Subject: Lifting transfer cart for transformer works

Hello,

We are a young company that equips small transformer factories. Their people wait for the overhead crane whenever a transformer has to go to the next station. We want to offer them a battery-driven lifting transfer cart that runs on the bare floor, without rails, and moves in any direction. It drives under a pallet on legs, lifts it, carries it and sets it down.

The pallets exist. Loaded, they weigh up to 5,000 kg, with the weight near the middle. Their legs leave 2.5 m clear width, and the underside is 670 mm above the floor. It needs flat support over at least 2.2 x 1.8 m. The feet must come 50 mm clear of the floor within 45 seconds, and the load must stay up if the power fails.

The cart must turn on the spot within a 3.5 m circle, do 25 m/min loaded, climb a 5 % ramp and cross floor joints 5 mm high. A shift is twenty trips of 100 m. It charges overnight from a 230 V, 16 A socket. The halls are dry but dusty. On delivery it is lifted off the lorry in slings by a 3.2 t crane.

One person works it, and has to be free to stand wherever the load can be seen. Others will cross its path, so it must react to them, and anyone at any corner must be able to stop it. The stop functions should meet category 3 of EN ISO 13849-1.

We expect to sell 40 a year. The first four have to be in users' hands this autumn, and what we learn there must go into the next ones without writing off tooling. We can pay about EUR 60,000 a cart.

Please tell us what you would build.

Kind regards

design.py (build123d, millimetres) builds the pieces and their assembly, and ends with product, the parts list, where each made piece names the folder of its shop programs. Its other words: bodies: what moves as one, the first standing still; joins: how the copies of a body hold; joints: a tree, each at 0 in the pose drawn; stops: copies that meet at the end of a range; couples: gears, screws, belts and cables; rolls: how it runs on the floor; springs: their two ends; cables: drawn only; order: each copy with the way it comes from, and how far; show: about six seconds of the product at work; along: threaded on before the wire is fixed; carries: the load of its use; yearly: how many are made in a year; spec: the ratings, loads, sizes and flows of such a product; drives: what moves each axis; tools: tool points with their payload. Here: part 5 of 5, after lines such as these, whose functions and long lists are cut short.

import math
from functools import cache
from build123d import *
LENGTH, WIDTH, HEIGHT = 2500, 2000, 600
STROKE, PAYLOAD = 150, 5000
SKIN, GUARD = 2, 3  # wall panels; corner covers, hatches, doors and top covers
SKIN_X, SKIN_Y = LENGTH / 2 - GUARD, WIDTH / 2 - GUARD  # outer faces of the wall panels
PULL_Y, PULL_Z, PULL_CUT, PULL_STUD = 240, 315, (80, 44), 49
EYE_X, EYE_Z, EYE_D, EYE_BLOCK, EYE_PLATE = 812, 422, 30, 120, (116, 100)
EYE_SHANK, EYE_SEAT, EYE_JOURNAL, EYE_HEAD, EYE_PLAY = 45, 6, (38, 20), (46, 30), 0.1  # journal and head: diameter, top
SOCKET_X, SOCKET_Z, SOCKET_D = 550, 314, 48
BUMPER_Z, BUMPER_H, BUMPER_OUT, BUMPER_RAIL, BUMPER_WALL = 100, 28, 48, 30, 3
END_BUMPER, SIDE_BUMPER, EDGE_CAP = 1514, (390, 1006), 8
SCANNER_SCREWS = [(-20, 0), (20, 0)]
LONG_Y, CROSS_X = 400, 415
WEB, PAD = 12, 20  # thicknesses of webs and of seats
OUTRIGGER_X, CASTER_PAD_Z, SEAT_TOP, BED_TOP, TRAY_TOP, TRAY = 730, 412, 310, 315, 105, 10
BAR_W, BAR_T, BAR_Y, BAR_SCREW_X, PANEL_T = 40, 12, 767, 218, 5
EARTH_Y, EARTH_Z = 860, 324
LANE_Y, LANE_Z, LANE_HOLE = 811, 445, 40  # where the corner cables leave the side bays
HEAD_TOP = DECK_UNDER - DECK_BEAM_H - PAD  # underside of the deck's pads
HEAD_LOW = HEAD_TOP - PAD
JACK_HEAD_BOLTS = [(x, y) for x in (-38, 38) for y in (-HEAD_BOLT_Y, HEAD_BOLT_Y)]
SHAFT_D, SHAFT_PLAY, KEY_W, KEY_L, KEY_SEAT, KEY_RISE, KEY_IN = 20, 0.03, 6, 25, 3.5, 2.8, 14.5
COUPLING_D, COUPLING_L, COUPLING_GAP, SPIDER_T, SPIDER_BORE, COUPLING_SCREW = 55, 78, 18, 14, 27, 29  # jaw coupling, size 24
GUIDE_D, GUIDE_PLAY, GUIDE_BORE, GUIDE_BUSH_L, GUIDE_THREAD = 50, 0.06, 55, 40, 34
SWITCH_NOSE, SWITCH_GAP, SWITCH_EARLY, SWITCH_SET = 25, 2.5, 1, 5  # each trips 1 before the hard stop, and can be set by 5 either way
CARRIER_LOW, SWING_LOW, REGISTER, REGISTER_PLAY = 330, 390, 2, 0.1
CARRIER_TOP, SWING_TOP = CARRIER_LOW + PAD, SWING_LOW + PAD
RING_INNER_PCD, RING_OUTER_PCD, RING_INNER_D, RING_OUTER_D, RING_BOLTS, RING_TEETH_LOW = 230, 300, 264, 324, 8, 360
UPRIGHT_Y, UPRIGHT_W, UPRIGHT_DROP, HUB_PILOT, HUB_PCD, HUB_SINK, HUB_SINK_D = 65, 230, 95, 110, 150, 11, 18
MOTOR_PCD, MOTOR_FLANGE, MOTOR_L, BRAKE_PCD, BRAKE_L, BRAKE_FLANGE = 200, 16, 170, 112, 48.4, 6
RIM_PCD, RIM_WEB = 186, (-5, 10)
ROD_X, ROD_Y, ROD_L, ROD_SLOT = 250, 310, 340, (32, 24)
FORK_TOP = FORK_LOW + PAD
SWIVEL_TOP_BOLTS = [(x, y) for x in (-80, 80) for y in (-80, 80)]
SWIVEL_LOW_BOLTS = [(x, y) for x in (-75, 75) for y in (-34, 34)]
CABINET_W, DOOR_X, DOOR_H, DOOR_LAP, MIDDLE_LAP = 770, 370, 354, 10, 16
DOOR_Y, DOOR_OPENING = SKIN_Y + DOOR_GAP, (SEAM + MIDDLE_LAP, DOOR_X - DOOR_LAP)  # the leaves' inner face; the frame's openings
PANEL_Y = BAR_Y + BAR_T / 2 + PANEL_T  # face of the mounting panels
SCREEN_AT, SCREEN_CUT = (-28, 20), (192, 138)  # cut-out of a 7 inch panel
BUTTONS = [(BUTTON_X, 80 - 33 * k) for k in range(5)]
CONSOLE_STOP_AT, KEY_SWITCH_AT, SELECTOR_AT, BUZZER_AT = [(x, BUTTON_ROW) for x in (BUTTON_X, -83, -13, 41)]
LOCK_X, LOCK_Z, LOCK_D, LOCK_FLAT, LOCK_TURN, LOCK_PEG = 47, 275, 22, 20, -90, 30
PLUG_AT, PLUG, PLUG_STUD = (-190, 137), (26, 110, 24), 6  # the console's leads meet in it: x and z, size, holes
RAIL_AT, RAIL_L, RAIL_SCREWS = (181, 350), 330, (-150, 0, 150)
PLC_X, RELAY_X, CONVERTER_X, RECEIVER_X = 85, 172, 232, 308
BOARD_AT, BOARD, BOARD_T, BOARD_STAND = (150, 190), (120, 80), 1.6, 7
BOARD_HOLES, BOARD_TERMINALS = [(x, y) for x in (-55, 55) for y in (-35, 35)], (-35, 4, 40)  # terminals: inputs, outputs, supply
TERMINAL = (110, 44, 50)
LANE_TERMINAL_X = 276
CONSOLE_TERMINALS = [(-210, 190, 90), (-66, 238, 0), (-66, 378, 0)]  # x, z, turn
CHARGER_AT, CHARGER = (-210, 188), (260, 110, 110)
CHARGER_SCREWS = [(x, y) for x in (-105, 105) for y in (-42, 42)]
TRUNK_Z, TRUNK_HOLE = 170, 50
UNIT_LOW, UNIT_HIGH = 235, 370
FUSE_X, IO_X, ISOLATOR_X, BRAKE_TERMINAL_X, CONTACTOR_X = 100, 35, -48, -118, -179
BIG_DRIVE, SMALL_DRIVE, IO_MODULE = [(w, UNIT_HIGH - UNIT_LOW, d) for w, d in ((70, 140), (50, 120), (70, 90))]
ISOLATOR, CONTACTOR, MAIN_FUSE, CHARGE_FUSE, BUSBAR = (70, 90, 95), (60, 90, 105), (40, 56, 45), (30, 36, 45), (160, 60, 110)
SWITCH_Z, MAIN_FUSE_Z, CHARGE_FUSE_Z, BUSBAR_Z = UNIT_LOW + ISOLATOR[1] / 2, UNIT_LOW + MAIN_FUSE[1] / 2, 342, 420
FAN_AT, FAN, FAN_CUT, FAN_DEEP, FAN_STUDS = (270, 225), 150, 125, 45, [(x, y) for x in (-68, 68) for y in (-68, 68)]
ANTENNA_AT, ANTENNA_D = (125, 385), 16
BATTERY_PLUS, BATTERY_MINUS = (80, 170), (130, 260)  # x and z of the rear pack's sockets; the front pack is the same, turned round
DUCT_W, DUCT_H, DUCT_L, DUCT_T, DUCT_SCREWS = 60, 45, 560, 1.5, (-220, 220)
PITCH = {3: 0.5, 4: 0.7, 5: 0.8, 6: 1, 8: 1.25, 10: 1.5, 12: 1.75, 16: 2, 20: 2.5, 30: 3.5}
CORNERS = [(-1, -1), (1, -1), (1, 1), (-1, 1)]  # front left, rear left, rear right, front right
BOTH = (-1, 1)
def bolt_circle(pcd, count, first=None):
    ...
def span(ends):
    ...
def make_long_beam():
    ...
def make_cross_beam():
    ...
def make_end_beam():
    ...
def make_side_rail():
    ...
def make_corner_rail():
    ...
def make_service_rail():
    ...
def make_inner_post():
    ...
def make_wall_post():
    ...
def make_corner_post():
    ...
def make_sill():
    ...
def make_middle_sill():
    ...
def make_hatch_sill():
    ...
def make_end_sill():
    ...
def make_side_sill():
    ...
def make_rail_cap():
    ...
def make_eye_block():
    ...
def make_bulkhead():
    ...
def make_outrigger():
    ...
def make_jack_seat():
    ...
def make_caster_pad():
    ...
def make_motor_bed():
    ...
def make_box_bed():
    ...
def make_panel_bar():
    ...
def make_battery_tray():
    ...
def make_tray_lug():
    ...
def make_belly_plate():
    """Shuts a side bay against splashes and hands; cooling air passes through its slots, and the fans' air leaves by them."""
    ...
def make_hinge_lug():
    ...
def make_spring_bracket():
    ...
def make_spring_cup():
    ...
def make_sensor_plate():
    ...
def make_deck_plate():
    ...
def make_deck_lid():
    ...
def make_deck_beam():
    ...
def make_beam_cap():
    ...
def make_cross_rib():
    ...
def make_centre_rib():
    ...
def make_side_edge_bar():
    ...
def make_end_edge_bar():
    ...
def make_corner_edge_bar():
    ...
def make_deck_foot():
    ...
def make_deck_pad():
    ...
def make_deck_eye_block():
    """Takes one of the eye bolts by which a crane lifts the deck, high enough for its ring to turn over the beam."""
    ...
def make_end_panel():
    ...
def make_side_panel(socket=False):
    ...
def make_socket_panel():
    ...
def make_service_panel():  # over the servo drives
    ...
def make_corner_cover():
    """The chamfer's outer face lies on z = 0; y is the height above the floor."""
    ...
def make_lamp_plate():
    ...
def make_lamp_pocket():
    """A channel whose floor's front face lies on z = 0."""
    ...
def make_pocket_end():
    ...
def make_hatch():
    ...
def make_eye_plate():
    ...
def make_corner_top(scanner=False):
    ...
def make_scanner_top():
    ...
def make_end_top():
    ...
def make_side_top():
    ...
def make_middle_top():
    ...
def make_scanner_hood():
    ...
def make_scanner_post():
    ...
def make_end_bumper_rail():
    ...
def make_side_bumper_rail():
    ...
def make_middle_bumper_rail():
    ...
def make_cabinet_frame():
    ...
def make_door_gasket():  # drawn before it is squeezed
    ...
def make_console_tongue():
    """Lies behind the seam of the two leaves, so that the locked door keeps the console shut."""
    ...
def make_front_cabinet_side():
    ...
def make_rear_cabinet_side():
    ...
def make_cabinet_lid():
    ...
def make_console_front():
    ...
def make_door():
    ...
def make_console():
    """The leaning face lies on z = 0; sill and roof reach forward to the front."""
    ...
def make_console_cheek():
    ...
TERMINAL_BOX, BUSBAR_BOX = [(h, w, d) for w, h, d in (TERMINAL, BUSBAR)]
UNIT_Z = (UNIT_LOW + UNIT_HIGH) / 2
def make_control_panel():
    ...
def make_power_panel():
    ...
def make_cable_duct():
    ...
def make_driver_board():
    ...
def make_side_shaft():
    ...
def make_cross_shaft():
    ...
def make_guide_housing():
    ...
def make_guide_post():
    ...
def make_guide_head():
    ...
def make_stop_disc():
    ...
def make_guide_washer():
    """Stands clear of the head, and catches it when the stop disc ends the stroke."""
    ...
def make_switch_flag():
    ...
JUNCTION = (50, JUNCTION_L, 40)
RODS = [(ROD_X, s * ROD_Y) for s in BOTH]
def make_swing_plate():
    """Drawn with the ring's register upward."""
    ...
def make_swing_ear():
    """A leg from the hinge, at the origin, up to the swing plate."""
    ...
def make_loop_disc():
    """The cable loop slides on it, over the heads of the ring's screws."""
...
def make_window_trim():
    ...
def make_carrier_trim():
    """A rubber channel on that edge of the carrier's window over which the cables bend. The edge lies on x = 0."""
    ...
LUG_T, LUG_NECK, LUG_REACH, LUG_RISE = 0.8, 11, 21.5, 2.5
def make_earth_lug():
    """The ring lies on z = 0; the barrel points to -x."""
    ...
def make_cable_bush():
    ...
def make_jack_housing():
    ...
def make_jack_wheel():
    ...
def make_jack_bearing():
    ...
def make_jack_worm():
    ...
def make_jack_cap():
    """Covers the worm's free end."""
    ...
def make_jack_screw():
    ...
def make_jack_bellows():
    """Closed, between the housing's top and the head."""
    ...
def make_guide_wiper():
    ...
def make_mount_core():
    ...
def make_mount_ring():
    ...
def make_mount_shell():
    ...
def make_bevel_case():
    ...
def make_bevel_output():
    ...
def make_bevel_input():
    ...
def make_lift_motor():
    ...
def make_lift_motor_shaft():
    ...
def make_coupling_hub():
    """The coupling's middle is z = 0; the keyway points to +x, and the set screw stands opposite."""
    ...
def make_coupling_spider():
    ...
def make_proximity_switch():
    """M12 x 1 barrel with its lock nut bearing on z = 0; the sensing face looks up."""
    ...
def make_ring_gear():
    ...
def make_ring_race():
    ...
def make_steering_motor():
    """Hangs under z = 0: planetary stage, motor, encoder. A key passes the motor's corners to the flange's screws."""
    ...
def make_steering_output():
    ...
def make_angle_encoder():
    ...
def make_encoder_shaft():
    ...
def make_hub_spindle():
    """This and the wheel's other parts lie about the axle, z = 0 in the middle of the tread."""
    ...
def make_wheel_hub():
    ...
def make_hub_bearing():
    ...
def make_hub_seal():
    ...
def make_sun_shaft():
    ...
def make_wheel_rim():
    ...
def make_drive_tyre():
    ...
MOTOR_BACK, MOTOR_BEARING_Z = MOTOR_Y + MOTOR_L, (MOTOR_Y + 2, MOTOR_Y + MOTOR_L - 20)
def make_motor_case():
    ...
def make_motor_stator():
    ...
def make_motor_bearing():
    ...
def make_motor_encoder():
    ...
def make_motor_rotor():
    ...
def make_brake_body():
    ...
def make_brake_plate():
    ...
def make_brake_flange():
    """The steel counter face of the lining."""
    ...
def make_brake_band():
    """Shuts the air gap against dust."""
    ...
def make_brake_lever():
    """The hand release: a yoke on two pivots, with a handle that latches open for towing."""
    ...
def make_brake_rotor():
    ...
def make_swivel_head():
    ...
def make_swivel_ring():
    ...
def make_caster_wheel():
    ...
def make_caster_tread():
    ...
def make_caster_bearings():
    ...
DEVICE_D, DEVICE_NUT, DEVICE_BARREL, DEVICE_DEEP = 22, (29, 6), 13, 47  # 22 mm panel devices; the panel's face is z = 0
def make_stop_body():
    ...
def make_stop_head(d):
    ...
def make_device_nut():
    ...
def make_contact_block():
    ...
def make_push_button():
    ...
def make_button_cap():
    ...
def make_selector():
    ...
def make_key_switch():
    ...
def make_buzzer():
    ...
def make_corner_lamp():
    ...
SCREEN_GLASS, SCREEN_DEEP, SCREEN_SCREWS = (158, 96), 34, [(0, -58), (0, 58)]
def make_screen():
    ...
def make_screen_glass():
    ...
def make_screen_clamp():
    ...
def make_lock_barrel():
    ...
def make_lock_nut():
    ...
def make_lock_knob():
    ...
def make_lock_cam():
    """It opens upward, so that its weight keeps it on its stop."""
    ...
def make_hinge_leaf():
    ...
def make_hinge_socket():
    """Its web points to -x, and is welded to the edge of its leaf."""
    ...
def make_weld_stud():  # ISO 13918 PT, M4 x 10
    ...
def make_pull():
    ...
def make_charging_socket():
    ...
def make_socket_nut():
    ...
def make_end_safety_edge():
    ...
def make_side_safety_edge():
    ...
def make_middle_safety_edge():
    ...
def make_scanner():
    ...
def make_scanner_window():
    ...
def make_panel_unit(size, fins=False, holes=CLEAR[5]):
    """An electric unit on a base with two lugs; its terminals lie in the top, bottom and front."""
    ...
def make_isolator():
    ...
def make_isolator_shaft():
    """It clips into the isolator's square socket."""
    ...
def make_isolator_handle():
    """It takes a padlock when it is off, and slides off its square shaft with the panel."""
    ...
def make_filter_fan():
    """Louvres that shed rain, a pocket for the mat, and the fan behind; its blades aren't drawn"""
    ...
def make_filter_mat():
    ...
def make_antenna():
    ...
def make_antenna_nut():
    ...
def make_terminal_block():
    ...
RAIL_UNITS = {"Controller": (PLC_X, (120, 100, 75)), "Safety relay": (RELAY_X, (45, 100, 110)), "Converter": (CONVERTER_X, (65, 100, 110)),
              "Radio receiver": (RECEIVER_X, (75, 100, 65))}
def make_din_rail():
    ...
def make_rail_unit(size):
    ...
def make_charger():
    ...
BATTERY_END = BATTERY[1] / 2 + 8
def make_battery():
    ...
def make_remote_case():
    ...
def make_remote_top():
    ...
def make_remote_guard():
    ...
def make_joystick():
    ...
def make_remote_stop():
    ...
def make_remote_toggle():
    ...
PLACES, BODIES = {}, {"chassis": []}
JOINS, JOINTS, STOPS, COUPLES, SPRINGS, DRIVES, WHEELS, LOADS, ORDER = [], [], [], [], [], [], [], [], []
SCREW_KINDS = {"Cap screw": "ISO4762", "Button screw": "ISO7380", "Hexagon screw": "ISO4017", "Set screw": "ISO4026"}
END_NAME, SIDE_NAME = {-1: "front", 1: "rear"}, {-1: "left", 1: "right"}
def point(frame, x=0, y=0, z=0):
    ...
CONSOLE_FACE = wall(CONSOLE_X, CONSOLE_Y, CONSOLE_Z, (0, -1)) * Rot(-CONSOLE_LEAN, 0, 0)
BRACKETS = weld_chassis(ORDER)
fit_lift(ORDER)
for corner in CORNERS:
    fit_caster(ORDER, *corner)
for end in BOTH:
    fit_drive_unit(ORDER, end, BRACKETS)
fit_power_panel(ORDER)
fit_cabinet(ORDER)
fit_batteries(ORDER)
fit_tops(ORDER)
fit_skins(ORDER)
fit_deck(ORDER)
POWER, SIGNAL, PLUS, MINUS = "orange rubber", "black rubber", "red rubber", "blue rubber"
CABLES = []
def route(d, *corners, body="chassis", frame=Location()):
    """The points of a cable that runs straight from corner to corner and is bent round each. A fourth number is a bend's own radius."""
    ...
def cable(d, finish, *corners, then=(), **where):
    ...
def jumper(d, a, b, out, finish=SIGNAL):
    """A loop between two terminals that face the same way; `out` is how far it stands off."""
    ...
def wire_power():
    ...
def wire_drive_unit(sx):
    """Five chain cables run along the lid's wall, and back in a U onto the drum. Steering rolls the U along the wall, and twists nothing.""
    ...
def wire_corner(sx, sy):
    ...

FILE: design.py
def wire_cabinet():
    y, low, top, pole = -830, RAIL_AT[1] - 50, RAIL_AT[1] + 50, -BATTERY_END
    charger_x, charger_y = CHARGER_AT[0] + CHARGER[0] / 2, CHARGER[2] + PANEL_T - PANEL_Y
    duct = [(LONG_Y - 40, TRUNK_Z), (DUCT_L / 2 - 20, TRAY_TOP + 12), (20 - DUCT_L / 2, TRAY_TOP + 12), (40 - LONG_Y, TRUNK_Z)]
    tap, (minus_x, minus_z) = ISOLATOR_X + 18, BATTERY_MINUS
    cable(10, PLUS, (tap, 815, UNIT_LOW), (tap, 815, TRUNK_Z), (-12, 600, TRUNK_Z), *[(-12, *p) for p in duct], (-12, y, TRUNK_Z),
          (-12, y, 260), (CONVERTER_X, y, 260), (CONVERTER_X, y, low))
    cable(10, SIGNAL, (12, 830, UNIT_LOW), (12, 830, TRUNK_Z), *[(12, *p) for p in duct], (12, -816, TRUNK_Z), (PLC_X - 50, -816, 250),
          (PLC_X - 50, -816, low))
    cable(10, POWER, (SOCKET_X, 45 - SKIN_Y, SOCKET_Z), (SOCKET_X, -860, SOCKET_Z), (SOCKET_X, -860, 200), (SOCKET_X, -720, 200),
          (charger_x, -720, 200))
    cable(8, MINUS, (-110, charger_y, 215), (-110, -560, 215), (-minus_x, -420, minus_z), (-minus_x, pole, minus_z))
    cable(8, PLUS, (-95, charger_y, TRUNK_Z), (-95, -560, TRUNK_Z), (-24, -450, TRUNK_Z), *[(-24, *p) for p in duct[::-1]], (-24, 450, TRUNK_Z),
          (-24, 540, 190), (76, 640, 190), (76, 885, 190), (76, 885, CHARGE_FUSE_Z - 8), (FUSE_X - 8, 850, CHARGE_FUSE_Z - 8),
          (FUSE_X - 8, PANEL_Y + CHARGE_FUSE[2], CHARGE_FUSE_Z - 8))
    contact_z, lock_x, lock_z = CHARGER_AT[1] - 46, 10, TRUNK_Z - 13
    cable(4, SIGNAL, (charger_x, -690, contact_z), (lock_x, -690, contact_z), (lock_x, -740, lock_z), (lock_x, -816, lock_z),
          (PLC_X - 15, -816, lock_z), (PLC_X - 15, -816, low))  # the charger's drive-off lock
    lug_x = CROSS_X + WEB / 2 + LUG_RISE
    cable(4, "green rubber", (SOCKET_X - 12, 45 - SKIN_Y, EARTH_Z), (SOCKET_X - 12, -915, EARTH_Z), (lug_x, -915, EARTH_Z),
          (lug_x, -EARTH_Y - LUG_REACH, EARTH_Z))
    upper, middle, lower = [[(0, y, z + rise) for (y, z), rise in zip(duct, rises)] for rises in ((13, 16, 16, 13), (0, 8, 8, 0), (-13, 0, 0, -13))]
    over, under, stud = TRUNK_Z + 13, TRUNK_Z - 13, CONTACTOR_X + 22
    cable(6, MINUS, (stud, 815, UNIT_LOW), (stud, 815, 203), (stud, 740, 203), (0, 480, 203), *upper, (0, -848, over), (0, -848, 276),
          (CONVERTER_X + 20, -848, 276), (CONVERTER_X + 20, -848, low))
    cable(5, SIGNAL, (RECEIVER_X, -815, low), (RECEIVER_X, -815, 270), (RECEIVER_X, -900, 235), (0, -900, TRUNK_Z), *middle[::-1],
          (0, 450, TRUNK_Z), (0, 560, 200), (ANTENNA_AT[0], 720, 200), (ANTENNA_AT[0], 962, 200), (ANTENNA_AT[0], 962, ANTENNA_AT[1]),
          (ANTENNA_AT[0], SKIN_Y - 12, ANTENNA_AT[1]))  # coax
    for k, (a, b) in enumerate([(CONVERTER_X - 20, RELAY_X + 10), (CONVERTER_X + 20, RECEIVER_X), (CONVERTER_X, PLC_X + 30),
                                (RELAY_X - 10, PLC_X + 45), (RECEIVER_X + 20, PLC_X)]):
        jumper(4, (a, -790 - 6 * k, top), (b, -790 - 6 * k, top), (0, 0, 16))
    for s in BOTH:
        x, relay = s * (LANE_TERMINAL_X - TERMINAL[0] / 2), RELAY_X - 10 + 6 * s
        cable(6, SIGNAL, (relay, -835, top), (relay, -835, LANE_Z), (x - 15 * s, -LANE_Y, LANE_Z),
              (x, -LANE_Y, LANE_Z))
        plc, z = PLC_X - 30 + 10 * s, LANE_Z + 14
        cable(4, SIGNAL, (plc, -805, top), (plc, -805, z), (x - 25 * s, -LANE_Y, z), (x, -LANE_Y, z))  # lamps
    board_y, board_top = -PANEL_Y - BOARD_STAND - BOARD_T - 4, BOARD_AT[1] + BOARD[1] / 2
    outputs = BOARD_AT[0] + BOARD_TERMINALS[1]
    cable(6, SIGNAL, (outputs, board_y, board_top - 4), (outputs, board_y, 248), (outputs, -875, 248), (0, -875, under), *lower[::-1],
          (0, 600, under),
          (BRAKE_TERMINAL_X, 740, under), (BRAKE_TERMINAL_X, 815, under), (BRAKE_TERMINAL_X, 815, UNIT_Z - TERMINAL[0] / 2))
    for u, x in zip(BOARD_TERMINALS[::2], (PLC_X - 30, RELAY_X)):
        cable(5, SIGNAL, (BOARD_AT[0] + u, board_y, board_top - 4), (BOARD_AT[0] + u, board_y, 250), (x, -800, 275), (x, -800, low))
    row, lower, upper = [Vector(x, z) for x, z, _ in CONSOLE_TERMINALS]
    (long, wide), y = [size / 2 for size in TERMINAL[:2]], -800
    cable(6, SIGNAL, (row.X + long, y, row.Y + 10), (lower.X - wide, y, row.Y + 10))
    cable(6, SIGNAL, (lower.X, y, lower.Y + long), (upper.X, y, upper.Y - long))
    cable(8, SIGNAL, (upper.X + wide, y, upper.Y), (PLC_X - 60, y, upper.Y))
    cable(4, SIGNAL, (upper.X + wide, -822, 417), (CONVERTER_X + 10, -822, 417), (CONVERTER_X + 10, -822, top))  # key switch to on/off input


def wire_console():
    (plug_x, z), back, hinge_side = PLUG_AT, PLUG[2] - DOOR_Y, -360
    ends = [(KEY_SWITCH_AT, DEVICE_DEEP), (SCREEN_AT, SCREEN_DEEP), (SELECTOR_AT, DEVICE_DEEP), (BUZZER_AT, DEVICE_DEEP)]
    for k, (spot, deep) in enumerate(ends + [(spot, DEVICE_DEEP) for spot in [CONSOLE_STOP_AT, *BUTTONS[::-1]]]):
        x, behind = plug_x + 10 * k - 45, point(CONSOLE_FACE, *spot, -deep - 16)
        cable(4, SIGNAL, point(CONSOLE_FACE, *spot, -deep), behind, (x, behind[1], z), (x, back, z), body="console")
    y, (row_x, row_z, _) = PLUG[2] / 2 + 4 - DOOR_Y, CONSOLE_TERMINALS[0]
    loom = [(plug_x - PLUG[1] / 2, y, z), (hinge_side, y, z), (hinge_side, y + 25, 410), (hinge_side, -862, 410), (hinge_side, -812, row_z),
            (row_x - TERMINAL[0] / 2, -812, row_z)]
    through = route(12, *loom, body="console")[:3] + route(12, *loom)[3:]  # a tall loop beside the hinges lets the leaf swing
    CABLES.append({"d": 12, "finish": SIGNAL, "through": through})


wire_power()
wire_cabinet()
wire_console()
for end in BOTH:
    wire_drive_unit(end)
for corner in CORNERS:
    wire_corner(*corner)


def placed(name, piece):
    return [place * piece for place in PLACES[name]]


if __name__ == "__main__":
    assembly = Compound(children=[
        *placed("Long beam", make_long_beam()),  # Long beam
        *placed("Cross beam", make_cross_beam()),  # Cross beam
        *placed("End beam", make_end_beam()),  # End beam
        *placed("Inner post", make_inner_post()),  # Inner post
        *placed("Bulkhead", make_bulkhead()),  # Bulkhead
        *placed("Outrigger", make_outrigger()),  # Outrigger
        *placed("Jack seat", make_jack_seat()),  # Jack seat
        *placed("Side rail", make_side_rail()),  # Side rail
        *placed("Eye block", make_eye_block()),  # Eye block
        *placed("Corner rail", make_corner_rail()),  # Corner rail
        *placed("Rail cap", make_rail_cap()),  # Rail cap
        *placed("Caster pad", make_caster_pad()),  # Caster pad
        *placed("Wall post", make_wall_post()),  # Wall post
        *placed("Spring bracket", make_spring_bracket()),  # Spring bracket
        *placed("Spring cup", make_spring_cup()),  # Spring cup
        *placed("Corner post", make_corner_post()),  # Corner post
        *placed("Side sill", make_side_sill()),  # Side sill
        *placed("End sill", make_end_sill()),  # End sill
        *placed("Sill", make_sill()),  # Sill
        *placed("Hinge lug", make_hinge_lug()),  # Hinge lug
        *placed("Sensor plate", make_sensor_plate()),  # Sensor plate
        *placed("Hatch sill", make_hatch_sill()),  # Hatch sill
        *placed("Middle sill", make_middle_sill()),  # Middle sill
        *placed("Tray lug", make_tray_lug()),  # Tray lug
        *placed("Box bed", make_box_bed()),  # Box bed

        *placed("Panel bar", make_panel_bar()),  # Panel bar
        *placed("Motor bed", make_motor_bed()),  # Motor bed
        *placed("Service rail", make_service_rail()),  # Service rail
        *placed("Bulkhead grommet", make_grommet(LANE_HOLE, WEB)),  # Bulkhead grommet
        *placed("Cable bush", make_cable_bush()),  # Cable bush
        *placed("Lift motor", make_lift_motor()),  # Lift motor
        *placed("Lift motor shaft", make_lift_motor_shaft()),  # Lift motor shaft
        *placed("Cap screw M10x25", make_screw("ISO4762", 10, 25)),  # Cap screw M10x25
        *placed("Cross shaft", make_cross_shaft()),  # Cross shaft
        *placed("Key", make_key()),  # Key
        *placed("Coupling hub", make_coupling_hub()),  # Coupling hub
        *placed("Coupling spider", make_coupling_spider()),  # Coupling spider
        *placed("Set screw M5x12", make_screw("ISO4026", 5, 12)),  # Set screw M5x12
        *placed("Bevel case", make_bevel_case()),  # Bevel case
        *placed("Bevel input", make_bevel_input()),  # Bevel input
        *placed("Bevel output", make_bevel_output()),  # Bevel output
        *placed("Side shaft", make_side_shaft()),  # Side shaft
        *placed("Jack housing", make_jack_housing()),  # Jack housing
        *placed("Jack screw", make_jack_screw()),  # Jack screw
        *placed("Jack wheel", make_jack_wheel()),  # Jack wheel
        *placed("Jack worm", make_jack_worm()),  # Jack worm
        *placed("Jack bearing", make_jack_bearing()),  # Jack bearing
        *placed("Jack cap", make_jack_cap()),  # Jack cap
        *placed("Jack bellows", make_jack_bellows()),  # Jack bellows
        *placed("Cap screw M16x40", make_screw("ISO4762", 16, 40)),  # Cap screw M16x40
        *placed("Proximity switch", make_proximity_switch()),  # Proximity switch
        *placed("Switch nut", make_nut(12)),  # Switch nut
        *placed("Guide housing", make_guide_housing()),  # Guide housing
        *placed("Guide bush", make_bush(GUIDE_D + GUIDE_PLAY, GUIDE_BORE, GUIDE_BUSH_L)),  # Guide bush
        *placed("Cap screw M10x35", make_screw("ISO4762", 10, 35)),  # Cap screw M10x35
        *placed("Guide post", make_guide_post()),  # Guide post
        *placed("Guide head", make_guide_head()),  # Guide head
        *placed("Guide wiper", make_guide_wiper()),  # Guide wiper
        *placed("Mount shell", make_mount_shell()),  # Mount shell
        *placed("Mount ring", make_mount_ring()),  # Mount ring
        *placed("Mount core", make_mount_core()),  # Mount core
        *placed("Guide washer", make_guide_washer()),  # Guide washer
        *placed("Hexagon screw M12x50", make_hexagon_screw(12, 50)),  # Hexagon screw M12x50
        *placed("Stop disc", make_stop_disc()),  # Stop disc
        *placed("Switch flag", make_switch_flag()),  # Switch flag
        *placed("Fork plate", make_fork_plate()),  # Fork plate
        *placed("Fork cheek", make_fork_cheek()),  # Fork cheek
        *placed("Caster spring seat", make_caster_spring_seat()),  # Caster spring seat
        *placed("Swivel head", make_swivel_head()),  # Swivel head
        *placed("Swivel ring", make_swivel_ring()),  # Swivel ring
        *placed("Cap screw M16x45", make_screw("ISO4762", 16, 45)),  # Cap screw M16x45
        *placed("Caster spring", make_caster_spring()),  # Caster spring
        *placed("Caster arm", make_caster_arm()),  # Caster arm
        *placed("Arm boss", make_arm_boss()),  # Arm boss
        *placed("Caster pin", make_caster_pin()),  # Caster pin
        *placed("Fork bar", make_fork_bar()),  # Fork bar
        *placed("Bump post", make_bump_post()),  # Bump post
        *placed("Arm bush", make_flanged_bush()),  # Arm bush
        *placed("Caster axle", make_caster_axle()),  # Caster axle
        *placed("Pivot pin", make_pivot_pin()),  # Pivot pin
        *placed("Button screw M6x16", make_screw("ISO7380", 6, 16)),  # Button screw M6x16
        *placed("Axle spacer", make_axle_spacer()),  # Axle spacer
        *placed("Caster tread", make_caster_tread()),  # Caster tread
        *placed("Caster wheel", make_caster_wheel()),  # Caster wheel
        *placed("Caster bearings", make_caster_bearings()),  # Caster bearings
        *placed("Axle washer", make_axle_washer()),  # Axle washer
        *placed("Cap screw M12x25", make_screw("ISO4762", 12, 25)),  # Cap screw M12x25
        *placed("Carrier", make_carrier()),  # Carrier
        *placed("Upright", make_upright()),  # Upright
        *placed("Gusset", make_gusset()),  # Gusset
        *placed("Steering motor", make_steering_motor()),  # Steering motor
        *placed("Steering output", make_steering_output()),  # Steering output
        *placed("Pinion", make_pinion()),  # Pinion
        *placed("Set screw M6x10", make_screw("ISO4026", 6, 10)),  # Set screw M6x10
        *placed("Cap screw M6x30", make_screw("ISO4762", 6, 30)),  # Cap screw M6x30
        *placed("Angle encoder", make_angle_encoder()),  # Angle encoder
        *placed("Encoder shaft", make_encoder_shaft()),  # Encoder shaft
        *placed("Encoder gear", make_encoder_gear()),  # Encoder gear
        *placed("Set screw M4x8", make_screw("ISO4026", 4, 8)),  # Set screw M4x8
        *placed("Cap screw M4x20", make_screw("ISO4762", 4, 20)),  # Cap screw M4x20
        *placed("Ring gear", make_ring_gear()),  # Ring gear
        *placed("Ring race", make_ring_race()),  # Ring race
        *placed("Cap screw M12x40", make_screw("ISO4762", 12, 40)),  # Cap screw M12x40
        *placed("Cap screw M16x20", make_screw("ISO4762", 16, 20)),  # Cap screw M16x20
        *placed("Junction box", make_panel_unit(JUNCTION)),  # Junction box
        *placed("Button screw M5x12", make_screw("ISO7380", 5, 12)),  # Button screw M5x12
        *placed("Sun shaft", make_sun_shaft()),  # Sun shaft
        *placed("Wheel hub", make_wheel_hub()),  # Wheel hub
        *placed("Hub spindle", make_hub_spindle()),  # Hub spindle
        *placed("Hub bearing", make_hub_bearing()),  # Hub bearing
        *placed("Hub seal", make_hub_seal()),  # Hub seal
        *placed("Drive tyre", make_drive_tyre()),  # Drive tyre
        *placed("Wheel rim", make_wheel_rim()),  # Wheel rim
        *placed("Cap screw M12x35", make_screw("ISO4762", 12, 35)),  # Cap screw M12x35
        *placed("Cap screw M10x20", make_screw("ISO4762", 10, 20)),  # Cap screw M10x20
        *placed("Motor stator", make_motor_stator()),  # Motor stator
        *placed("Motor rotor", make_motor_rotor()),  # Motor rotor
        *placed("Motor case", make_motor_case()),  # Motor case
        *placed("Motor encoder", make_motor_encoder()),  # Motor encoder
        *placed("Motor bearing", make_motor_bearing()),  # Motor bearing
        *placed("Brake body", make_brake_body()),  # Brake body
        *placed("Brake plate", make_brake_plate()),  # Brake plate
        *placed("Brake rotor", make_brake_rotor()),  # Brake rotor
        *placed("Brake flange", make_brake_flange()),  # Brake flange
        *placed("Brake band", make_brake_band()),  # Brake band
        *placed("Brake lever", make_brake_lever()),  # Brake lever
        *placed("Cap screw M6x65", make_screw("ISO4762", 6, 65)),  # Cap screw M6x65
        *placed("Swing plate", make_swing_plate()),  # Swing plate
        *placed("Stop post", make_stop_post()),  # Stop post
        *placed("Gear guard", make_gear_guard()),  # Gear guard
        *placed("Swing ear", make_swing_ear()),  # Swing ear
        *placed("Ear bush", make_spherical_bearing()),  # Ear bush
        *placed("Spring rod", make_screw("ROD", 20, ROD_L)),  # Spring rod
        *placed("Nut M20", make_nut(20)),  # Nut M20
        *placed("Drive spring", make_drive_spring()),  # Drive spring
        *placed("Rod seat", make_rod_seat()),  # Rod seat
        *placed("Stop tube", make_stop_tube()),  # Stop tube
        *placed("Loop disc", make_loop_disc()),  # Loop disc
        *placed("Disc sleeve", make_disc_sleeve()),  # Disc sleeve
        *placed("Carrier trim", make_carrier_trim()),  # Carrier trim
        *placed("Loop guide", make_loop_guide()),  # Loop guide
        *placed("Loop drum", make_loop_drum()),  # Loop drum
        *placed("Loop lid", make_loop_lid()),  # Loop lid
        *placed("Cable post", make_cable_post()),  # Cable post
        *placed("Cable clamp", make_cable_clamp()),  # Cable clamp
        *placed("Cap screw M8x30", make_screw("ISO4762", 8, 30)),  # Cap screw M8x30
        *placed("Button screw M6x20", make_screw("ISO7380", 6, 20)),  # Button screw M6x20
        *placed("Button screw M6x45", make_screw("ISO7380", 6, 45)),  # Button screw M6x45
        *placed("Power panel", make_power_panel()),  # Power panel
        *placed("Window trim", make_window_trim()),  # Window trim
        *placed("Traction drive", make_panel_unit(BIG_DRIVE, fins=True)),  # Traction drive
        *placed("Button screw M5x8", make_screw("ISO7380", 5, 8)),  # Button screw M5x8
        *placed("Steering drive", make_panel_unit(SMALL_DRIVE, fins=True)),  # Steering drive
        *placed("Lift drive", make_panel_unit(BIG_DRIVE, fins=True)),  # Lift drive
        *placed("Input module", make_panel_unit(IO_MODULE)),  # Input module
        *placed("Main fuse", make_panel_unit(MAIN_FUSE)),  # Main fuse
        *placed("Charge fuse", make_panel_unit(CHARGE_FUSE)),  # Charge fuse
        *placed("Isolator", make_isolator()),  # Isolator
        *placed("Isolator shaft", make_isolator_shaft()),  # Isolator shaft
        *placed("Contactor", make_panel_unit(CONTACTOR)),  # Contactor
        *placed("Distribution block", make_panel_unit(BUSBAR_BOX)),  # Distribution block
        *placed("Terminal block", make_terminal_block()),  # Terminal block
        *placed("Cap screw M8x16", make_screw("ISO4762", 8, 16)),  # Cap screw M8x16
        *placed("Control panel", make_control_panel()),  # Control panel
        *placed("Standoff", make_standoff()),  # Standoff
        *placed("Driver board", make_driver_board()),  # Driver board
        *placed("Cap screw M3x6", make_screw("ISO4762", 3, 6)),  # Cap screw M3x6
        *placed("Trunk grommet", make_grommet(TRUNK_HOLE, PANEL_T)),  # Trunk grommet
        *placed("Charger", make_charger()),  # Charger
        *placed("DIN rail", make_din_rail()),  # DIN rail
        *placed("Button screw M5x6", make_screw("ISO7380", 5, 6)),  # Button screw M5x6
        *placed("Controller", make_rail_unit(RAIL_UNITS["Controller"][1])),  # Controller
        *placed("Safety relay", make_rail_unit(RAIL_UNITS["Safety relay"][1])),  # Safety relay
        *placed("Converter", make_rail_unit(RAIL_UNITS["Converter"][1])),  # Converter
        *placed("Radio receiver", make_rail_unit(RAIL_UNITS["Radio receiver"][1])),  # Radio receiver
        *placed("Cabinet frame", make_cabinet_frame()),  # Cabinet frame
        *placed("Front cabinet side", make_front_cabinet_side()),  # Front cabinet side
        *placed("Rear cabinet side", make_rear_cabinet_side()),  # Rear cabinet side
        *placed("Cabinet lid", make_cabinet_lid()),  # Cabinet lid
        *placed("Console front", make_console_front()),  # Console front
        *placed("Console", make_console()),  # Console
        *placed("Console cheek", make_console_cheek()),  # Console cheek
        *placed("Hinge leaf", make_hinge_leaf()),  # Hinge leaf
        *placed("Lane grommet", make_grommet(LANE_HOLE, SKIN)),  # Lane grommet
        *placed("Door gasket", make_door_gasket()),  # Door gasket
        *placed("Console tongue", make_console_tongue()),  # Console tongue
        *placed("Weld stud", make_weld_stud()),  # Weld stud
        *placed("Console plug", make_panel_unit(PLUG, holes=PLUG_STUD)),  # Console plug
        *placed("Screen", make_screen()),  # Screen
        *placed("Screen glass", make_screen_glass()),  # Screen glass
        *placed("Screen clamp", make_screen_clamp()),  # Screen clamp
        *placed("Push button", make_push_button()),  # Push button
        *placed("Button cap", make_button_cap()),  # Button cap
        *placed("Button nut", make_device_nut()),  # Button nut
        *placed("Button contacts", make_contact_block()),  # Button contacts
        *placed("Console stop body", make_stop_body()),  # Console stop body
        *placed("Console stop head", make_stop_head(30)),  # Console stop head
        *placed("Console stop nut", make_device_nut()),  # Console stop nut
        *placed("Console stop contacts", make_contact_block()),  # Console stop contacts
        *placed("Key switch", make_key_switch()),  # Key switch
        *placed("Key switch nut", make_device_nut()),  # Key switch nut
        *placed("Key switch contacts", make_contact_block()),  # Key switch contacts
        *placed("Selector", make_selector()),  # Selector
        *placed("Selector nut", make_device_nut()),  # Selector nut
        *placed("Selector contacts", make_contact_block()),  # Selector contacts
        *placed("Buzzer", make_buzzer()),  # Buzzer
        *placed("Buzzer nut", make_device_nut()),  # Buzzer nut
        *placed("Door", make_door()),  # Door
        *placed("Hinge socket", make_hinge_socket()),  # Hinge socket
        *placed("Lock barrel", make_lock_barrel()),  # Lock barrel
        *placed("Lock knob", make_lock_knob()),  # Lock knob
        *placed("Lock nut", make_lock_nut()),  # Lock nut
        *placed("Lock cam", make_lock_cam()),  # Lock cam
        *placed("Button screw M6x12", make_screw("ISO7380", 6, 12)),  # Button screw M6x12
        *placed("Earth lug", make_earth_lug()),  # Earth lug
        *placed("Battery tray", make_battery_tray()),  # Battery tray
        *placed("Cable duct", make_cable_duct()),  # Cable duct
        *placed("Battery", make_battery()),  # Battery
        *placed("Corner top", make_corner_top()),  # Corner top
        *placed("Scanner top", make_scanner_top()),  # Scanner top
        *placed("Scanner", make_scanner()),  # Scanner
        *placed("Scanner window", make_scanner_window()),  # Scanner window
        *placed("Scanner post", make_scanner_post()),  # Scanner post
        *placed("Scanner hood", make_scanner_hood()),  # Scanner hood
        *placed("Middle top", make_middle_top()),  # Middle top
        *placed("End top", make_end_top()),  # End top
        *placed("Side top", make_side_top()),  # Side top
        *placed("End panel", make_end_panel()),  # End panel
        *placed("End bumper rail", make_end_bumper_rail()),  # End bumper rail
        *placed("End safety edge", make_end_safety_edge()),  # End safety edge
        *placed("Hatch", make_hatch()),  # Hatch
        *placed("Pull", make_pull()),  # Pull
        *placed("Nut M4", make_nut(4)),  # Nut M4
        *placed("Belly plate", make_belly_plate()),  # Belly plate
        *placed("Service panel", make_service_panel()),  # Service panel
        *placed("Filter fan", make_filter_fan()),  # Filter fan
        *placed("Filter mat", make_filter_mat()),  # Filter mat
        *placed("Isolator handle", make_isolator_handle()),  # Isolator handle
        *placed("Isolator nut", make_device_nut()),  # Isolator nut
        *placed("Antenna", make_antenna()),  # Antenna
        *placed("Antenna nut", make_antenna_nut()),  # Antenna nut
        *placed("Middle bumper rail", make_middle_bumper_rail()),  # Middle bumper rail
        *placed("Middle safety edge", make_middle_safety_edge()),  # Middle safety edge
        *placed("Side panel", make_side_panel()),  # Side panel
        *placed("Eye plate", make_eye_plate()),  # Eye plate
        *placed("Eye bolt", make_eye_bolt()),  # Eye bolt
        *placed("Eye ring", make_eye_ring()),  # Eye ring
        *placed("Side bumper rail", make_side_bumper_rail()),  # Side bumper rail
        *placed("Side safety edge", make_side_safety_edge()),  # Side safety edge
        *placed("Corner cover", make_corner_cover()),  # Corner cover
        *placed("Clinch nut M6", make_clinch_nut(6)),  # Clinch nut M6
        *placed("Lamp plate", make_lamp_plate()),  # Lamp plate
        *placed("Lamp pocket", make_lamp_pocket()),  # Lamp pocket
        *placed("Pocket end", make_pocket_end()),  # Pocket end
        *placed("Corner lamp", make_corner_lamp()),  # Corner lamp
        *placed("Lamp nut", make_device_nut()),  # Lamp nut
        *placed("Stop body", make_stop_body()),  # Stop body
        *placed("Stop head", make_stop_head(40)),  # Stop head
        *placed("Stop nut", make_device_nut()),  # Stop nut
        *placed("Stop contacts", make_contact_block()),  # Stop contacts
        *placed("Socket panel", make_socket_panel()),  # Socket panel
        *placed("Charging socket", make_charging_socket()),  # Charging socket
        *placed("Socket nut", make_socket_nut()),  # Socket nut
        *placed("Deck plate", make_deck_plate()),  # Deck plate
        *placed("Deck beam", make_deck_beam()),  # Deck beam
        *placed("Beam cap", make_beam_cap()),  # Beam cap
        *placed("Centre rib", make_centre_rib()),  # Centre rib
        *placed("Cross rib", make_cross_rib()),  # Cross rib
        *placed("Side edge bar", make_side_edge_bar()),  # Side edge bar
        *placed("End edge bar", make_end_edge_bar()),  # End edge bar
        *placed("Corner edge bar", make_corner_edge_bar()),  # Corner edge bar
        *placed("Deck foot", make_deck_foot()),  # Deck foot
        *placed("Deck pad", make_deck_pad()),  # Deck pad
        *placed("Deck eye block", make_deck_eye_block()),  # Deck eye block
        *placed("Deck lid", make_deck_lid()),  # Deck lid
        *placed("Remote case", make_remote_case()),  # Remote case
        *placed("Remote top", make_remote_top()),  # Remote top
        *placed("Remote guard", make_remote_guard()),  # Remote guard
        *placed("Joystick", make_joystick()),  # Joystick
        *placed("Remote stop", make_remote_stop()),  # Remote stop
        *placed("Remote toggle", make_remote_toggle()),  # Remote toggle
    ])


# ---------------------------------------------------------------- the product
YELLOW, GREY, BLACK, DARK = "#e2a00c paint", "#b9bdc2 paint", "black paint", "#33363a paint"
S355, SHEET, C45, QT_STEEL = "structural steel S355", "steel DC01", "steel C45", "alloy steel 42CrMo4"


def made(material, finish, *names):
    return {name: {"folder": name.lower().replace(" ", "_"), "material": material, "finish": finish} for name in names}


def bought(name, *parts):
    """The parts of one bought thing, each as (piece, material, finish, grams, its threads...)."""
    return {piece: {"bought": name, "material": material, "finish": finish, "grams": grams,
                    **({"threads": sum(threads, [])} if threads else {})} for piece, material, finish, grams, *threads in parts}


def thread(points, d, start, stop, male=False, pitch=None):
    return [{"male": male, "d": d, "pitch": pitch or PITCH[d], "from": [x, y, start], "to": [x, y, stop]} for x, y in points]


def steel(piece, grams, *threads, finish="steel"):
    return (piece, "steel", finish, grams, *threads)


def plastic(piece, colour, grams, *threads):
    return (piece, "PA6", f"{colour} plastic", grams, *threads)


MIDDLE = [(0, 0)]
BARREL_THREAD = thread(MIDDLE, DEVICE_D, -DEVICE_BARREL, -0.5, True, 1.5)
NUT_THREAD = thread(MIDDLE, DEVICE_D, -SKIN - DEVICE_NUT[1], -SKIN, pitch=1.5)


def device(name, kind, *front, contacts=True):
    """A 22 mm panel device with its ring nut and contact block."""
    return bought(name, (*front[0], BARREL_THREAD), *front[1:], plastic(f"{kind} nut", "black", 4, NUT_THREAD),
                  *[plastic(f"{kind} contacts", "dark grey", 28)] * contacts)


PIECES = {
    **made(S355, YELLOW, "Long beam", "Cross beam", "End beam", "Side rail", "Corner rail", "Service rail", "Inner post", "Wall post",
           "Corner post", "Sill", "Middle sill", "Hatch sill",
           "End sill", "Side sill", "Rail cap", "Eye block", "Bulkhead", "Outrigger", "Jack seat", "Caster pad", "Motor bed", "Box bed",
           "Panel bar", "Battery tray", "Tray lug", "Hinge lug", "Spring bracket", "Spring cup", "Sensor plate"),
    **made(S355, YELLOW, "Deck plate", "Deck lid", "Deck beam", "Beam cap", "Cross rib", "Centre rib", "Side edge bar", "End edge bar",
           "Corner edge bar", "Deck foot", "Deck pad", "Deck eye block"),
    **made(S355, YELLOW, "End panel", "Side panel", "Socket panel", "Service panel"),
    **made(SHEET, YELLOW, "Belly plate", "Corner cover", "Lamp plate", "Lamp pocket", "Pocket end", "Hatch", "Eye plate",
           "Corner top", "Scanner top", "End top", "Side top", "Middle top"),
    **made(SHEET, BLACK, "Scanner hood"),
    **made("free-cutting steel 11SMnPb30", YELLOW, "Scanner post"),
    **made("aluminium 6063-T6", "aluminium", "End bumper rail"),
    **made("aluminium 6063-T6", BLACK, "Side bumper rail", "Middle bumper rail"),
    **made(SHEET, GREY, "Cabinet frame", "Front cabinet side", "Rear cabinet side", "Cabinet lid", "Console front", "Console",
           "Console cheek", "Console tongue", "Door"),
    **made("galvanised steel DX51D", "zinc steel", "Cable duct", "Loop lid"),
    **made("FR4", "green plastic", "Driver board"),
    **made(C45, "blackened steel", "Side shaft", "Cross shaft", "Guide housing", "Caster spring seat", "Axle spacer"),
    **made("hardened shaft steel", "chrome", "Guide post", "Caster pin"),
    **made(S355, "zinc steel", "Guide head", "Stop disc", "Switch flag", "Axle washer", "Guide washer", "Cable post", "Loop drum",
           "Control panel", "Power panel"),
    **made(S355, DARK, "Swing plate", "Swing ear", "Stop post", "Gear guard", "Carrier", "Upright", "Gusset", "Fork plate", "Fork cheek",
           "Fork bar", "Bump post", "Caster arm", "Arm boss", "Rod seat", "Stop tube"),
    **made("PP", "black plastic", "Loop disc", "Loop guide"),
    **made(QT_STEEL, "blackened steel", "Pinion", "Pivot pin", "Caster axle"),
    **made("acetal (POM)", "white plastic", "Encoder gear"),
    **made("spring steel", "red paint", "Drive spring", "Caster spring"),

    **{name: {"bought": f"{SCREW_KINDS[kind]} {size}", "finish": "zinc steel"} for name in PLACES
       for kind, _, size in [name.rpartition(" ")] if kind in SCREW_KINDS},
    "Nut M4": {"bought": "ISO4032 M4"}, "Nut M20": {"bought": "ISO4032 M20"}, "Spring rod": {"bought": f"ROD M20x{ROD_L}"},
    "Switch nut": {"bought": "ISO4035 M12x1"}, "Clinch nut M6": {"bought": "CLINCH M6"},
    "Standoff": {"bought": f"STANDOFF M3x{BOARD_STAND + PANEL_T}"},
    **bought("parallel key DIN6885 A 6 x 6 x 25, steel C45", steel("Key", 6.7)),
    **bought("flanged composite bush 20 x 23 x 21.5, flange 30", steel("Arm bush", 19)),
    **bought("spherical plain bearing GEH20ES-2RS, 20 x 42 x 25, sealed", steel("Ear bush", 150)),
    **bought("wrapped composite bush 50 x 55 x 40", steel("Guide bush", 125)),
    **bought("metal-cased wiper ring 50 x 58 x 4", ("Guide wiper", "rubber NBR", "black rubber", 6)),
    **bought("bonded bush 12 x 50 x 22, polyurethane 90 Shore A between steel sleeves", steel("Mount shell", 47), steel("Mount core", 71),
             ("Mount ring", "polyurethane", "red plastic", 24)),
    **bought("swivel eye bolt M30 x 45, class 10.9, forged ring, working load 4500 kg at 90 degrees to its axis, zinc flake",
             steel("Eye bolt", 645, thread(MIDDLE, EYE_D, -EYE_SHANK, 0, True), finish="zinc steel"),
             steel("Eye ring", 1010, finish="zinc steel")),
    **bought("rubber grommet for a 50 mm hole in 5 mm plate", ("Trunk grommet", "rubber", "black rubber", 9)),
    **bought("rubber grommet for a 40 mm hole in 12 mm plate", ("Bulkhead grommet", "rubber", "black rubber", 12)),
    **bought("rubber edge trim for 18 mm plate, 50 long", ("Carrier trim", "rubber EPDM", "black rubber", 4.3)),
    **bought("rubber edge trim for 5 mm plate, 1520 long", ("Window trim", "rubber EPDM", "black rubber", 60)),
    **bought("flanged cable sleeve 7.7 x 5.5 x 65", plastic("Cable bush", "black", 2)),
    **bought("rubber grommet for a 40 mm hole in 2 mm sheet", ("Lane grommet", "rubber", "black rubber", 6)),

    **bought("worm screw jack 50 kN, 7:1 worm gearbox with keyed lead screw Tr40x7, stroke 150, swivel flange head and bellows",
             ("Jack housing", "cast iron", "#24508c paint", 11500), ("Jack wheel", "phosphor bronze", "bronze", 2000),
             steel("Jack bearing", 200), steel("Jack worm", 640), plastic("Jack cap", "black", 6),
             ("Jack bellows", "rubber NBR", "black rubber", 30),
             steel("Jack screw", 7200, thread(JACK_HEAD_BOLTS, 16, HEAD_TOP - SEAT_TOP, HEAD_LOW - SEAT_TOP))),
    **bought("jaw coupling size 24, 55 x 78, bores 20 with keyways, 98 Shore A spider, 60 N m",
             ("Coupling hub", "aluminium", "aluminium", 195,
              [{"male": False, "d": 5, "pitch": PITCH[5], "from": [-COUPLING_D / 2, 0, COUPLING_SCREW],
                "to": [-SHAFT_D / 2, 0, COUPLING_SCREW]}]),
             ("Coupling spider", "polyurethane", "red plastic", 18)),
    **bought("spiral bevel gearbox 1:1, size 100, three 20 mm shafts, 90 N m", ("Bevel case", "cast iron", "#24508c paint", 4600),
             steel("Bevel input", 360), steel("Bevel output", 710)),
    **bought("servo gearmotor 48 V 2 kW 3000 rpm, right-angle gearbox 10:1 with through shaft, brake and encoder",
             ("Lift motor", "aluminium", BLACK, 15500), steel("Lift motor shaft", 2000)),
    **bought("inductive proximity switch M12 x 1, 24 V PNP, 4 mm",
             ("Proximity switch", "brass", "chrome", 35, thread(MIDDLE, 12, 0, SWITCH_NOSE, True, 1))),

    **bought("slewing ring 200 x 342 x 44, crossed rollers, outer gear module 2.5, 135 teeth",
             steel("Ring gear", 7800, thread(bolt_circle(RING_OUTER_PCD, RING_BOLTS), 12, SWING_LOW + REGISTER, RING_TEETH_LOW),
                   finish="blackened steel"),
             steel("Ring race", 6800, thread(bolt_circle(RING_INNER_PCD, RING_BOLTS), 12, CARRIER_TOP - REGISTER, SWING_LOW - 5),
                   finish="blackened steel")),
    **bought("servo motor 48 V 750 W 3000 rpm with encoder and planetary gearbox 35:1, size 90",
             ("Steering motor", "aluminium", BLACK, 6300), steel("Steering output", 690)),
    **bought("multiturn absolute encoder 58 mm, CANopen, 24 V, 10 mm shaft",
             ("Angle encoder", "aluminium", "aluminium", 380), steel("Encoder shaft", 60)),
    **bought("planetary wheel hub gearbox 48:1, 1600 N m, 30 kN radial",
             steel("Hub spindle", 6300, thread(bolt_circle(HUB_PCD, 8), 10, UPRIGHT_Y, UPRIGHT_Y - 12)), steel("Sun shaft", 690),
             steel("Hub bearing", 850), ("Hub seal", "rubber NBR", "black rubber", 60),
             steel("Wheel hub", 9600, thread(bolt_circle(RIM_PCD, 8), 12, RIM_WEB[1], RIM_WEB[1] + 20), finish=DARK)),
    **bought("drive wheel 300 x 110, polyurethane 93 Shore A on a steel rim, 2200 kg", steel("Wheel rim", 9400, finish=DARK),
             ("Drive tyre", "polyurethane", "#b5431f plastic", 2800)),
    **bought("servo motor 48 V 3 kW 1500 rpm 19 N m, flange 176, with encoder and rear shaft",
             ("Motor case", "aluminium", BLACK, 4900, thread(bolt_circle(BRAKE_PCD, 3, 90), 6, MOTOR_BACK, MOTOR_BACK - 16)),
             ("Motor stator", "electrical steel", "copper", 7800),
             steel("Motor rotor", 5000), steel("Motor bearing", 200), plastic("Motor encoder", "green", 90)),
    **bought("spring-applied brake 16 N m, 24 V, bore 20, 128 x 48.4, with steel friction flange, dust band and latching hand release",
             steel("Brake body", 1718, finish="zinc steel"), steel("Brake plate", 626), steel("Brake rotor", 255),
             steel("Brake flange", 555), ("Brake band", "rubber NBR", "black rubber", 25), steel("Brake lever", 115, finish="zinc steel")),
    **bought("spacer sleeve for M6, 10 x 27, steel, zinc plated", steel("Disc sleeve", 9.4, finish="zinc steel")),
    **bought("split cable clamp 84 x 20 x 36, for five cables of 9.5", plastic("Cable clamp", "black", 56)),
    **bought("junction box IP65, 8 ways, 24 V", plastic("Junction box", "grey", 220)),
    **bought("sealed ball swivel section 200 x 200, 4000 kg",
             steel("Swivel head", 8500, thread(SWIVEL_TOP_BOLTS, 16, CASTER_PAD_Z, CASTER_PAD_Z - PAD), finish="zinc steel"),
             steel("Swivel ring", 7000, thread(SWIVEL_LOW_BOLTS, 16, FORK_TOP, FORK_TOP + 28), finish="zinc steel")),
    **bought("polyurethane wheel 250 x 60 on two bearings 6207, cast iron, 1200 kg", ("Caster wheel", "cast iron", DARK, 5400),
             ("Caster tread", "polyurethane", "#b5431f plastic", 697), steel("Caster bearings", 750)),

    **device("emergency stop button 22 mm, 40 mm head, twist release, 2 NC", "Stop", plastic("Stop body", "yellow", 14),
             plastic("Stop head", "red", 14)),
    **device("emergency stop button 22 mm, 30 mm head, twist release, 2 NC", "Console stop", plastic("Console stop body", "black", 14),
             plastic("Console stop head", "red", 9)),
    **device("illuminated push button 22 mm, 24 V, 1 NO + 1 NC", "Button", plastic("Push button", "black", 14),
             plastic("Button cap", "grey", 2)),
    **device("key switch 22 mm, two positions, 2 NO", "Key switch", plastic("Key switch", "black", 45)),
    **device("selector switch 22 mm, three positions, 2 NO", "Selector", plastic("Selector", "black", 22)),
    **device("panel buzzer 22 mm, 24 V 0.5 W", "Buzzer", plastic("Buzzer", "grey", 22), contacts=False),
    **device("LED dome lamp 22 mm, 48 mm lens, 24 V 2 W", "Lamp", plastic("Corner lamp", "#fff1e2", 45), contacts=False),
    **bought("touch panel 7 inch, 24 V 10 W, with two clamps",
             plastic("Screen", "dark grey", 520, thread(SCREEN_SCREWS, 5, -SCREEN_DEEP, 12 - SCREEN_DEEP)),
             ("Screen glass", "glass", "#8d8a88 plastic", 55), steel("Screen clamp", 25)),
    **bought("quarter-turn cam lock with wing knob and ramped cam, 22 mm", ("Lock barrel", "zinc", BLACK, 45, thread(MIDDLE, LOCK_D, -18, 0, True, 1.5)),
             ("Lock knob", "zinc", BLACK, 70),
             steel("Lock nut", 9, thread(MIDDLE, LOCK_D, -GUARD, -GUARD - 4, pitch=1.5)), steel("Lock cam", 20)),
    **bought("self-adhesive EPDM foam strip 8 x 3, 1390 long", ("Door gasket", "foam", "black rubber", 5)),
    **bought("weld stud M4 x 10, ISO 13918 PT, steel 4.8, copper plated", steel("Weld stud", 0.9, thread(MIDDLE, 4, 2, 10, True))),
    **bought("keyed plug and socket, 40 ways, 24 V", plastic("Console plug", "grey", 70)),
    **bought("weld-on lift-off hinge 8 x 50", steel("Hinge leaf", 14, finish=GREY), steel("Hinge socket", 9, finish=GREY)),
    **bought("recessed pull 110 x 60, stainless, two M4 studs",
             ("Pull", "stainless steel 304", "chrome", 180, thread([(s * PULL_STUD, 0) for s in BOTH], 4, -11, 0, True))),
    **bought("panel inlet 230 V 16 A with spring flap, M48",
             plastic("Charging socket", "black", 130, thread(MIDDLE, SOCKET_D, -20, 0, True, 1.5)),
             plastic("Socket nut", "black", 10, thread(MIDDLE, SOCKET_D, -SKIN, -SKIN - 8, pitch=1.5))),
    **bought(f"safety edge 28 x 45, four-wire, with end caps, {END_BUMPER} long", ("End safety edge", "rubber EPDM", "black rubber", 1350)),
    **bought(f"safety edge 28 x 45, four-wire, with sealed ends, {span(SIDE_BUMPER)} long", ("Side safety edge", "rubber EPDM", "black rubber", 550)),
    **bought(f"safety edge 28 x 45, four-wire, with sealed ends, {CABINET_W} long", ("Middle safety edge", "rubber EPDM", "black rubber", 690)),
    **bought("safety laser scanner 270 degrees, 8 m, with warning and stop fields, 24 V 3 W", plastic("Scanner", "black", 110, thread(SCANNER_SCREWS, 6, 0, 12)),
             plastic("Scanner window", "black", 90)),

    **bought("traction battery 24 V 200 Ah, sealed lead-acid, in its steel tray with lifting lugs", ("Battery", "lead", "#2b2d30 paint", 150000)),
    **bought("on-board charger 230 V to 48 V 30 A, isolated, with mains fuse and drive-off lock",
             ("Charger", "aluminium", "aluminium", 3800, thread(CHARGER_SCREWS, 5, 0, 12))),
    **bought("servo drive 48 V, 100 A, 200 A peak, CANopen, safe torque off", ("Traction drive", "aluminium", BLACK, 1600)),

    **bought("servo drive 48 V, 25 A, 60 A peak, CANopen, safe torque off", ("Steering drive", "aluminium", BLACK, 850)),
    **bought("servo drive 48 V, 60 A, 150 A peak, CANopen, safe torque off", ("Lift drive", "aluminium", BLACK, 1500)),
    **bought("CANopen Safety I/O module 24 V, 16 inputs, 8 outputs", plastic("Input module", "grey", 350)),
    **bought("covered fuse holder 58 V with 300 A fuse", plastic("Main fuse", "black", 140)),
    **bought("covered fuse holder 58 V with 40 A fuse", plastic("Charge fuse", "black", 60)),
    **bought("battery isolator 48 V 300 A with a 16 A fused tap and an extension shaft", plastic("Isolator", "red", 560),
             steel("Isolator shaft", 60, finish="zinc steel")),
    **device("door-coupled isolator handle IP65, for a padlock, 22 mm fixing", "Isolator", plastic("Isolator handle", "red", 70),
             contacts=False),
    **bought("filter fan IP54 150 x 150, 24 V 5 W, 55 m3/h, with four M4 studs",
             plastic("Filter fan", "grey", 420, thread(FAN_STUDS, 4, -10, 0, True)), ("Filter mat", "felt", "white felt", 6)),
    **bought("dome antenna 433 MHz IP67, M16 stud", plastic("Antenna", "black", 110, thread(MIDDLE, ANTENNA_D, -12, 0, True, 1)),
             steel("Antenna nut", 6, thread(MIDDLE, ANTENNA_D, -SKIN, -SKIN - 4, pitch=1))),
    **bought("tubular earth lug M6 for 2.5 mm2, tinned", ("Earth lug", "copper", "zinc steel", 1.2)),
    **bought("twin DC contactor 48 V 300 A, one in each pole, with precharge resistor, 24 V 1 A coil", plastic("Contactor", "black", 900)),
    **bought("two-pole distribution block 300 A with five fuses", plastic("Distribution block", "grey", 1400)),
    **bought("terminal block, 16 ways, 2.5 mm2", plastic("Terminal block", "grey", 190)),
    **bought("DIN rail 35 x 7.5, 330 long", steel("DIN rail", 115, finish="zinc steel")),
    **bought("safety PLC 24 V 8 W with CANopen master, for DIN rail", plastic("Controller", "dark grey", 420)),
    **bought("safety relay 24 V, two channels, category 3, for DIN rail", plastic("Safety relay", "yellow", 280)),
    **bought("isolated DC converter 48 V to 24 V 10 A with remote on/off input, for DIN rail", ("Converter", "aluminium", "aluminium", 750)),
    **bought("radio receiver 433 MHz, 24 V, CANopen, two stop relays and antenna socket, for DIN rail", plastic("Radio receiver", "orange", 330)),
    **bought("radio transmitter with two joysticks, stop button and battery", plastic("Remote case", "black", 780),
             plastic("Remote top", "#e8702a", 420), plastic("Remote guard", "black", 210),
             ("Joystick", "rubber", "black rubber", 70), plastic("Remote stop", "red", 18),
             steel("Remote toggle", 8, finish="blackened steel")),
}
PIECES["Swing plate"]["threads"] = thread([(x, -y) for x, y in RODS], 20, 0, PAD)

CRAB = {f"{END_NAME[sx]} steering": 90 for sx in BOTH} | {f"{END_NAME[sx]} {SIDE_NAME[sy]} caster swivel": 90 for sx, sy in CORNERS}

product = {
    "name": "Omnidirectional lifting transfer cart",
    "yearly": 40,
    "pieces": PIECES,
    "bodies": BODIES,
    "joins": JOINS,
    "joints": JOINTS,
    "stops": STOPS,
    "couples": COUPLES,
    "springs": SPRINGS,
    "rolls": {"along": [-1, 0, 0], "wheels": WHEELS},  # it also travels sideways, at a slant, and spins on the spot
    # Wheel: 19 N m x 48 x 0.9. Steering: 2.4 N m x 236.25 x 0.9, against 385 N m of scrub at 20 kN on the tyre.
    "drives": DRIVES,
    "tools": [{"on": "Deck plate-1", "at": [0, 0, HEIGHT], "payload_kg": PAYLOAD}],
    "carries": [{"on": ["Deck plate-1", "Deck plate-2"], "newtons": round(9.81 * PAYLOAD)}],
    # 48 V, 300 A: two like 24 V packs, each with its plus socket low and its minus socket high. The link joins the rear pack's minus to the
    #   front pack's plus. The rear plus (red) passes main fuse, isolator and one contactor, the front minus (blue) the other contactor, to the
    #   fused distribution block. It feeds two traction drives (90 A each; three single cores of 16 mm2), two steering drives (21 A;
    #   4 x 2.5 mm2) and the lift drive (55 A; 14 mm). The isolator's handle is outside, and both fuses lie behind the service panel.
    # 48 V, 16 A: from the isolator's fused tap by the red trunk to the converter; the blue lead returns to the contactor's battery stud.
    #   The key switch works the converter's on/off input, so that a parked cart draws nothing.
    # 230 V, 8 A: from the inlet to the charger by three cores; the green lead earths the frame at a screw of its own. The charger's 30 A
    #   reach the rear plus through the charge fuse and the main fuse, and return from the front minus.
    #   The charger's lock contact opens while the mains are on; two cores take it to a PLC input, which then bars travel.
    # 24 V, 10 A: from the converter to the PLC, safety relay, receiver and, by the console's loom, the touch panel. The black trunk takes it
    #   and the CAN bus to the I/O module, and the purple loops take both on to the drives. A coax joins receiver and antenna.
    #   The I/O module switches the two fans, which blow filtered air over the drives and out through the belly plate.
    # 24 V, 5 A: from the safety relay to the driver board, which switches three brakes (1.3 A each) and the contactor's coil (1 A). Its 6 mm
    #   trunk ends on the brake terminals; from there each brake's pair joins its motor's signal cable at the drive's plug.
    # Each unit's screened signal cable runs from its steering drive to the junction box, and on to both motor encoders, the angle encoder, two limit
    #   switches and the wheel brake; a jumper takes the wheel encoder's pairs on to the traction drive.
    # The lift motor's brake and encoder reach the lift drive by the 8 mm cable; the two stroke switches reach the I/O module.
    # Stop buttons, safety edges and scanner of the left side, and the receiver, lie in the safety relay's two loops. Those of the right
    #   side reach the safety I/O module, and open the same loops through the PLC. The relay drops contactor and brakes together.
    #   The three edges along the right side are wired in series, as one.
    # Travel and lift run only while a joystick or button is held, and the buzzer sounds while the deck sinks. Anything within 2 m of a
    #   scanner slows the cart to 0.1 m/s, from which it stops within 10 of the safety edges' 18 mm.
    # The lamps hang on the PLC (left) and the I/O module (right). The transmitter has its own battery and no lead.
    # The five cables to each drive unit are PUR chain cables with class 6 strands, rated for lasting flexing at 7.5 diameters, and 4 at rest.
    # Cables are tied to the frame every 300; the drive units' loops are clamped at both ends. Ties, plugs and single cores aren't drawn
    "cables": CABLES,
    "order": ORDER,
    "show": [
        {"move": {"roll": 900}, "seconds": 1.5},
        {"move": {"lift": STROKE}, "seconds": 1.5},
        {"move": CRAB, "seconds": 1},
        {"move": dict.fromkeys(CRAB, 0), "seconds": 1},
        {"move": {"roll": 1500}, "seconds": 1},
        {"move": {"lift": 0}, "seconds": 1},
    ],
    "spec": {
        "grams": 2500000,
        "size": [LENGTH + 2 * (BUMPER_OUT - GUARD), None, None],
        "volts": 48,  # while it works; only the charger's inlet takes 230 V
        "watts": 9500,
        "loads": LOADS,  # a crane lifts the empty cart by its eyes; the spreader lies across it, and keeps the slings off the deck's edges
    },
}
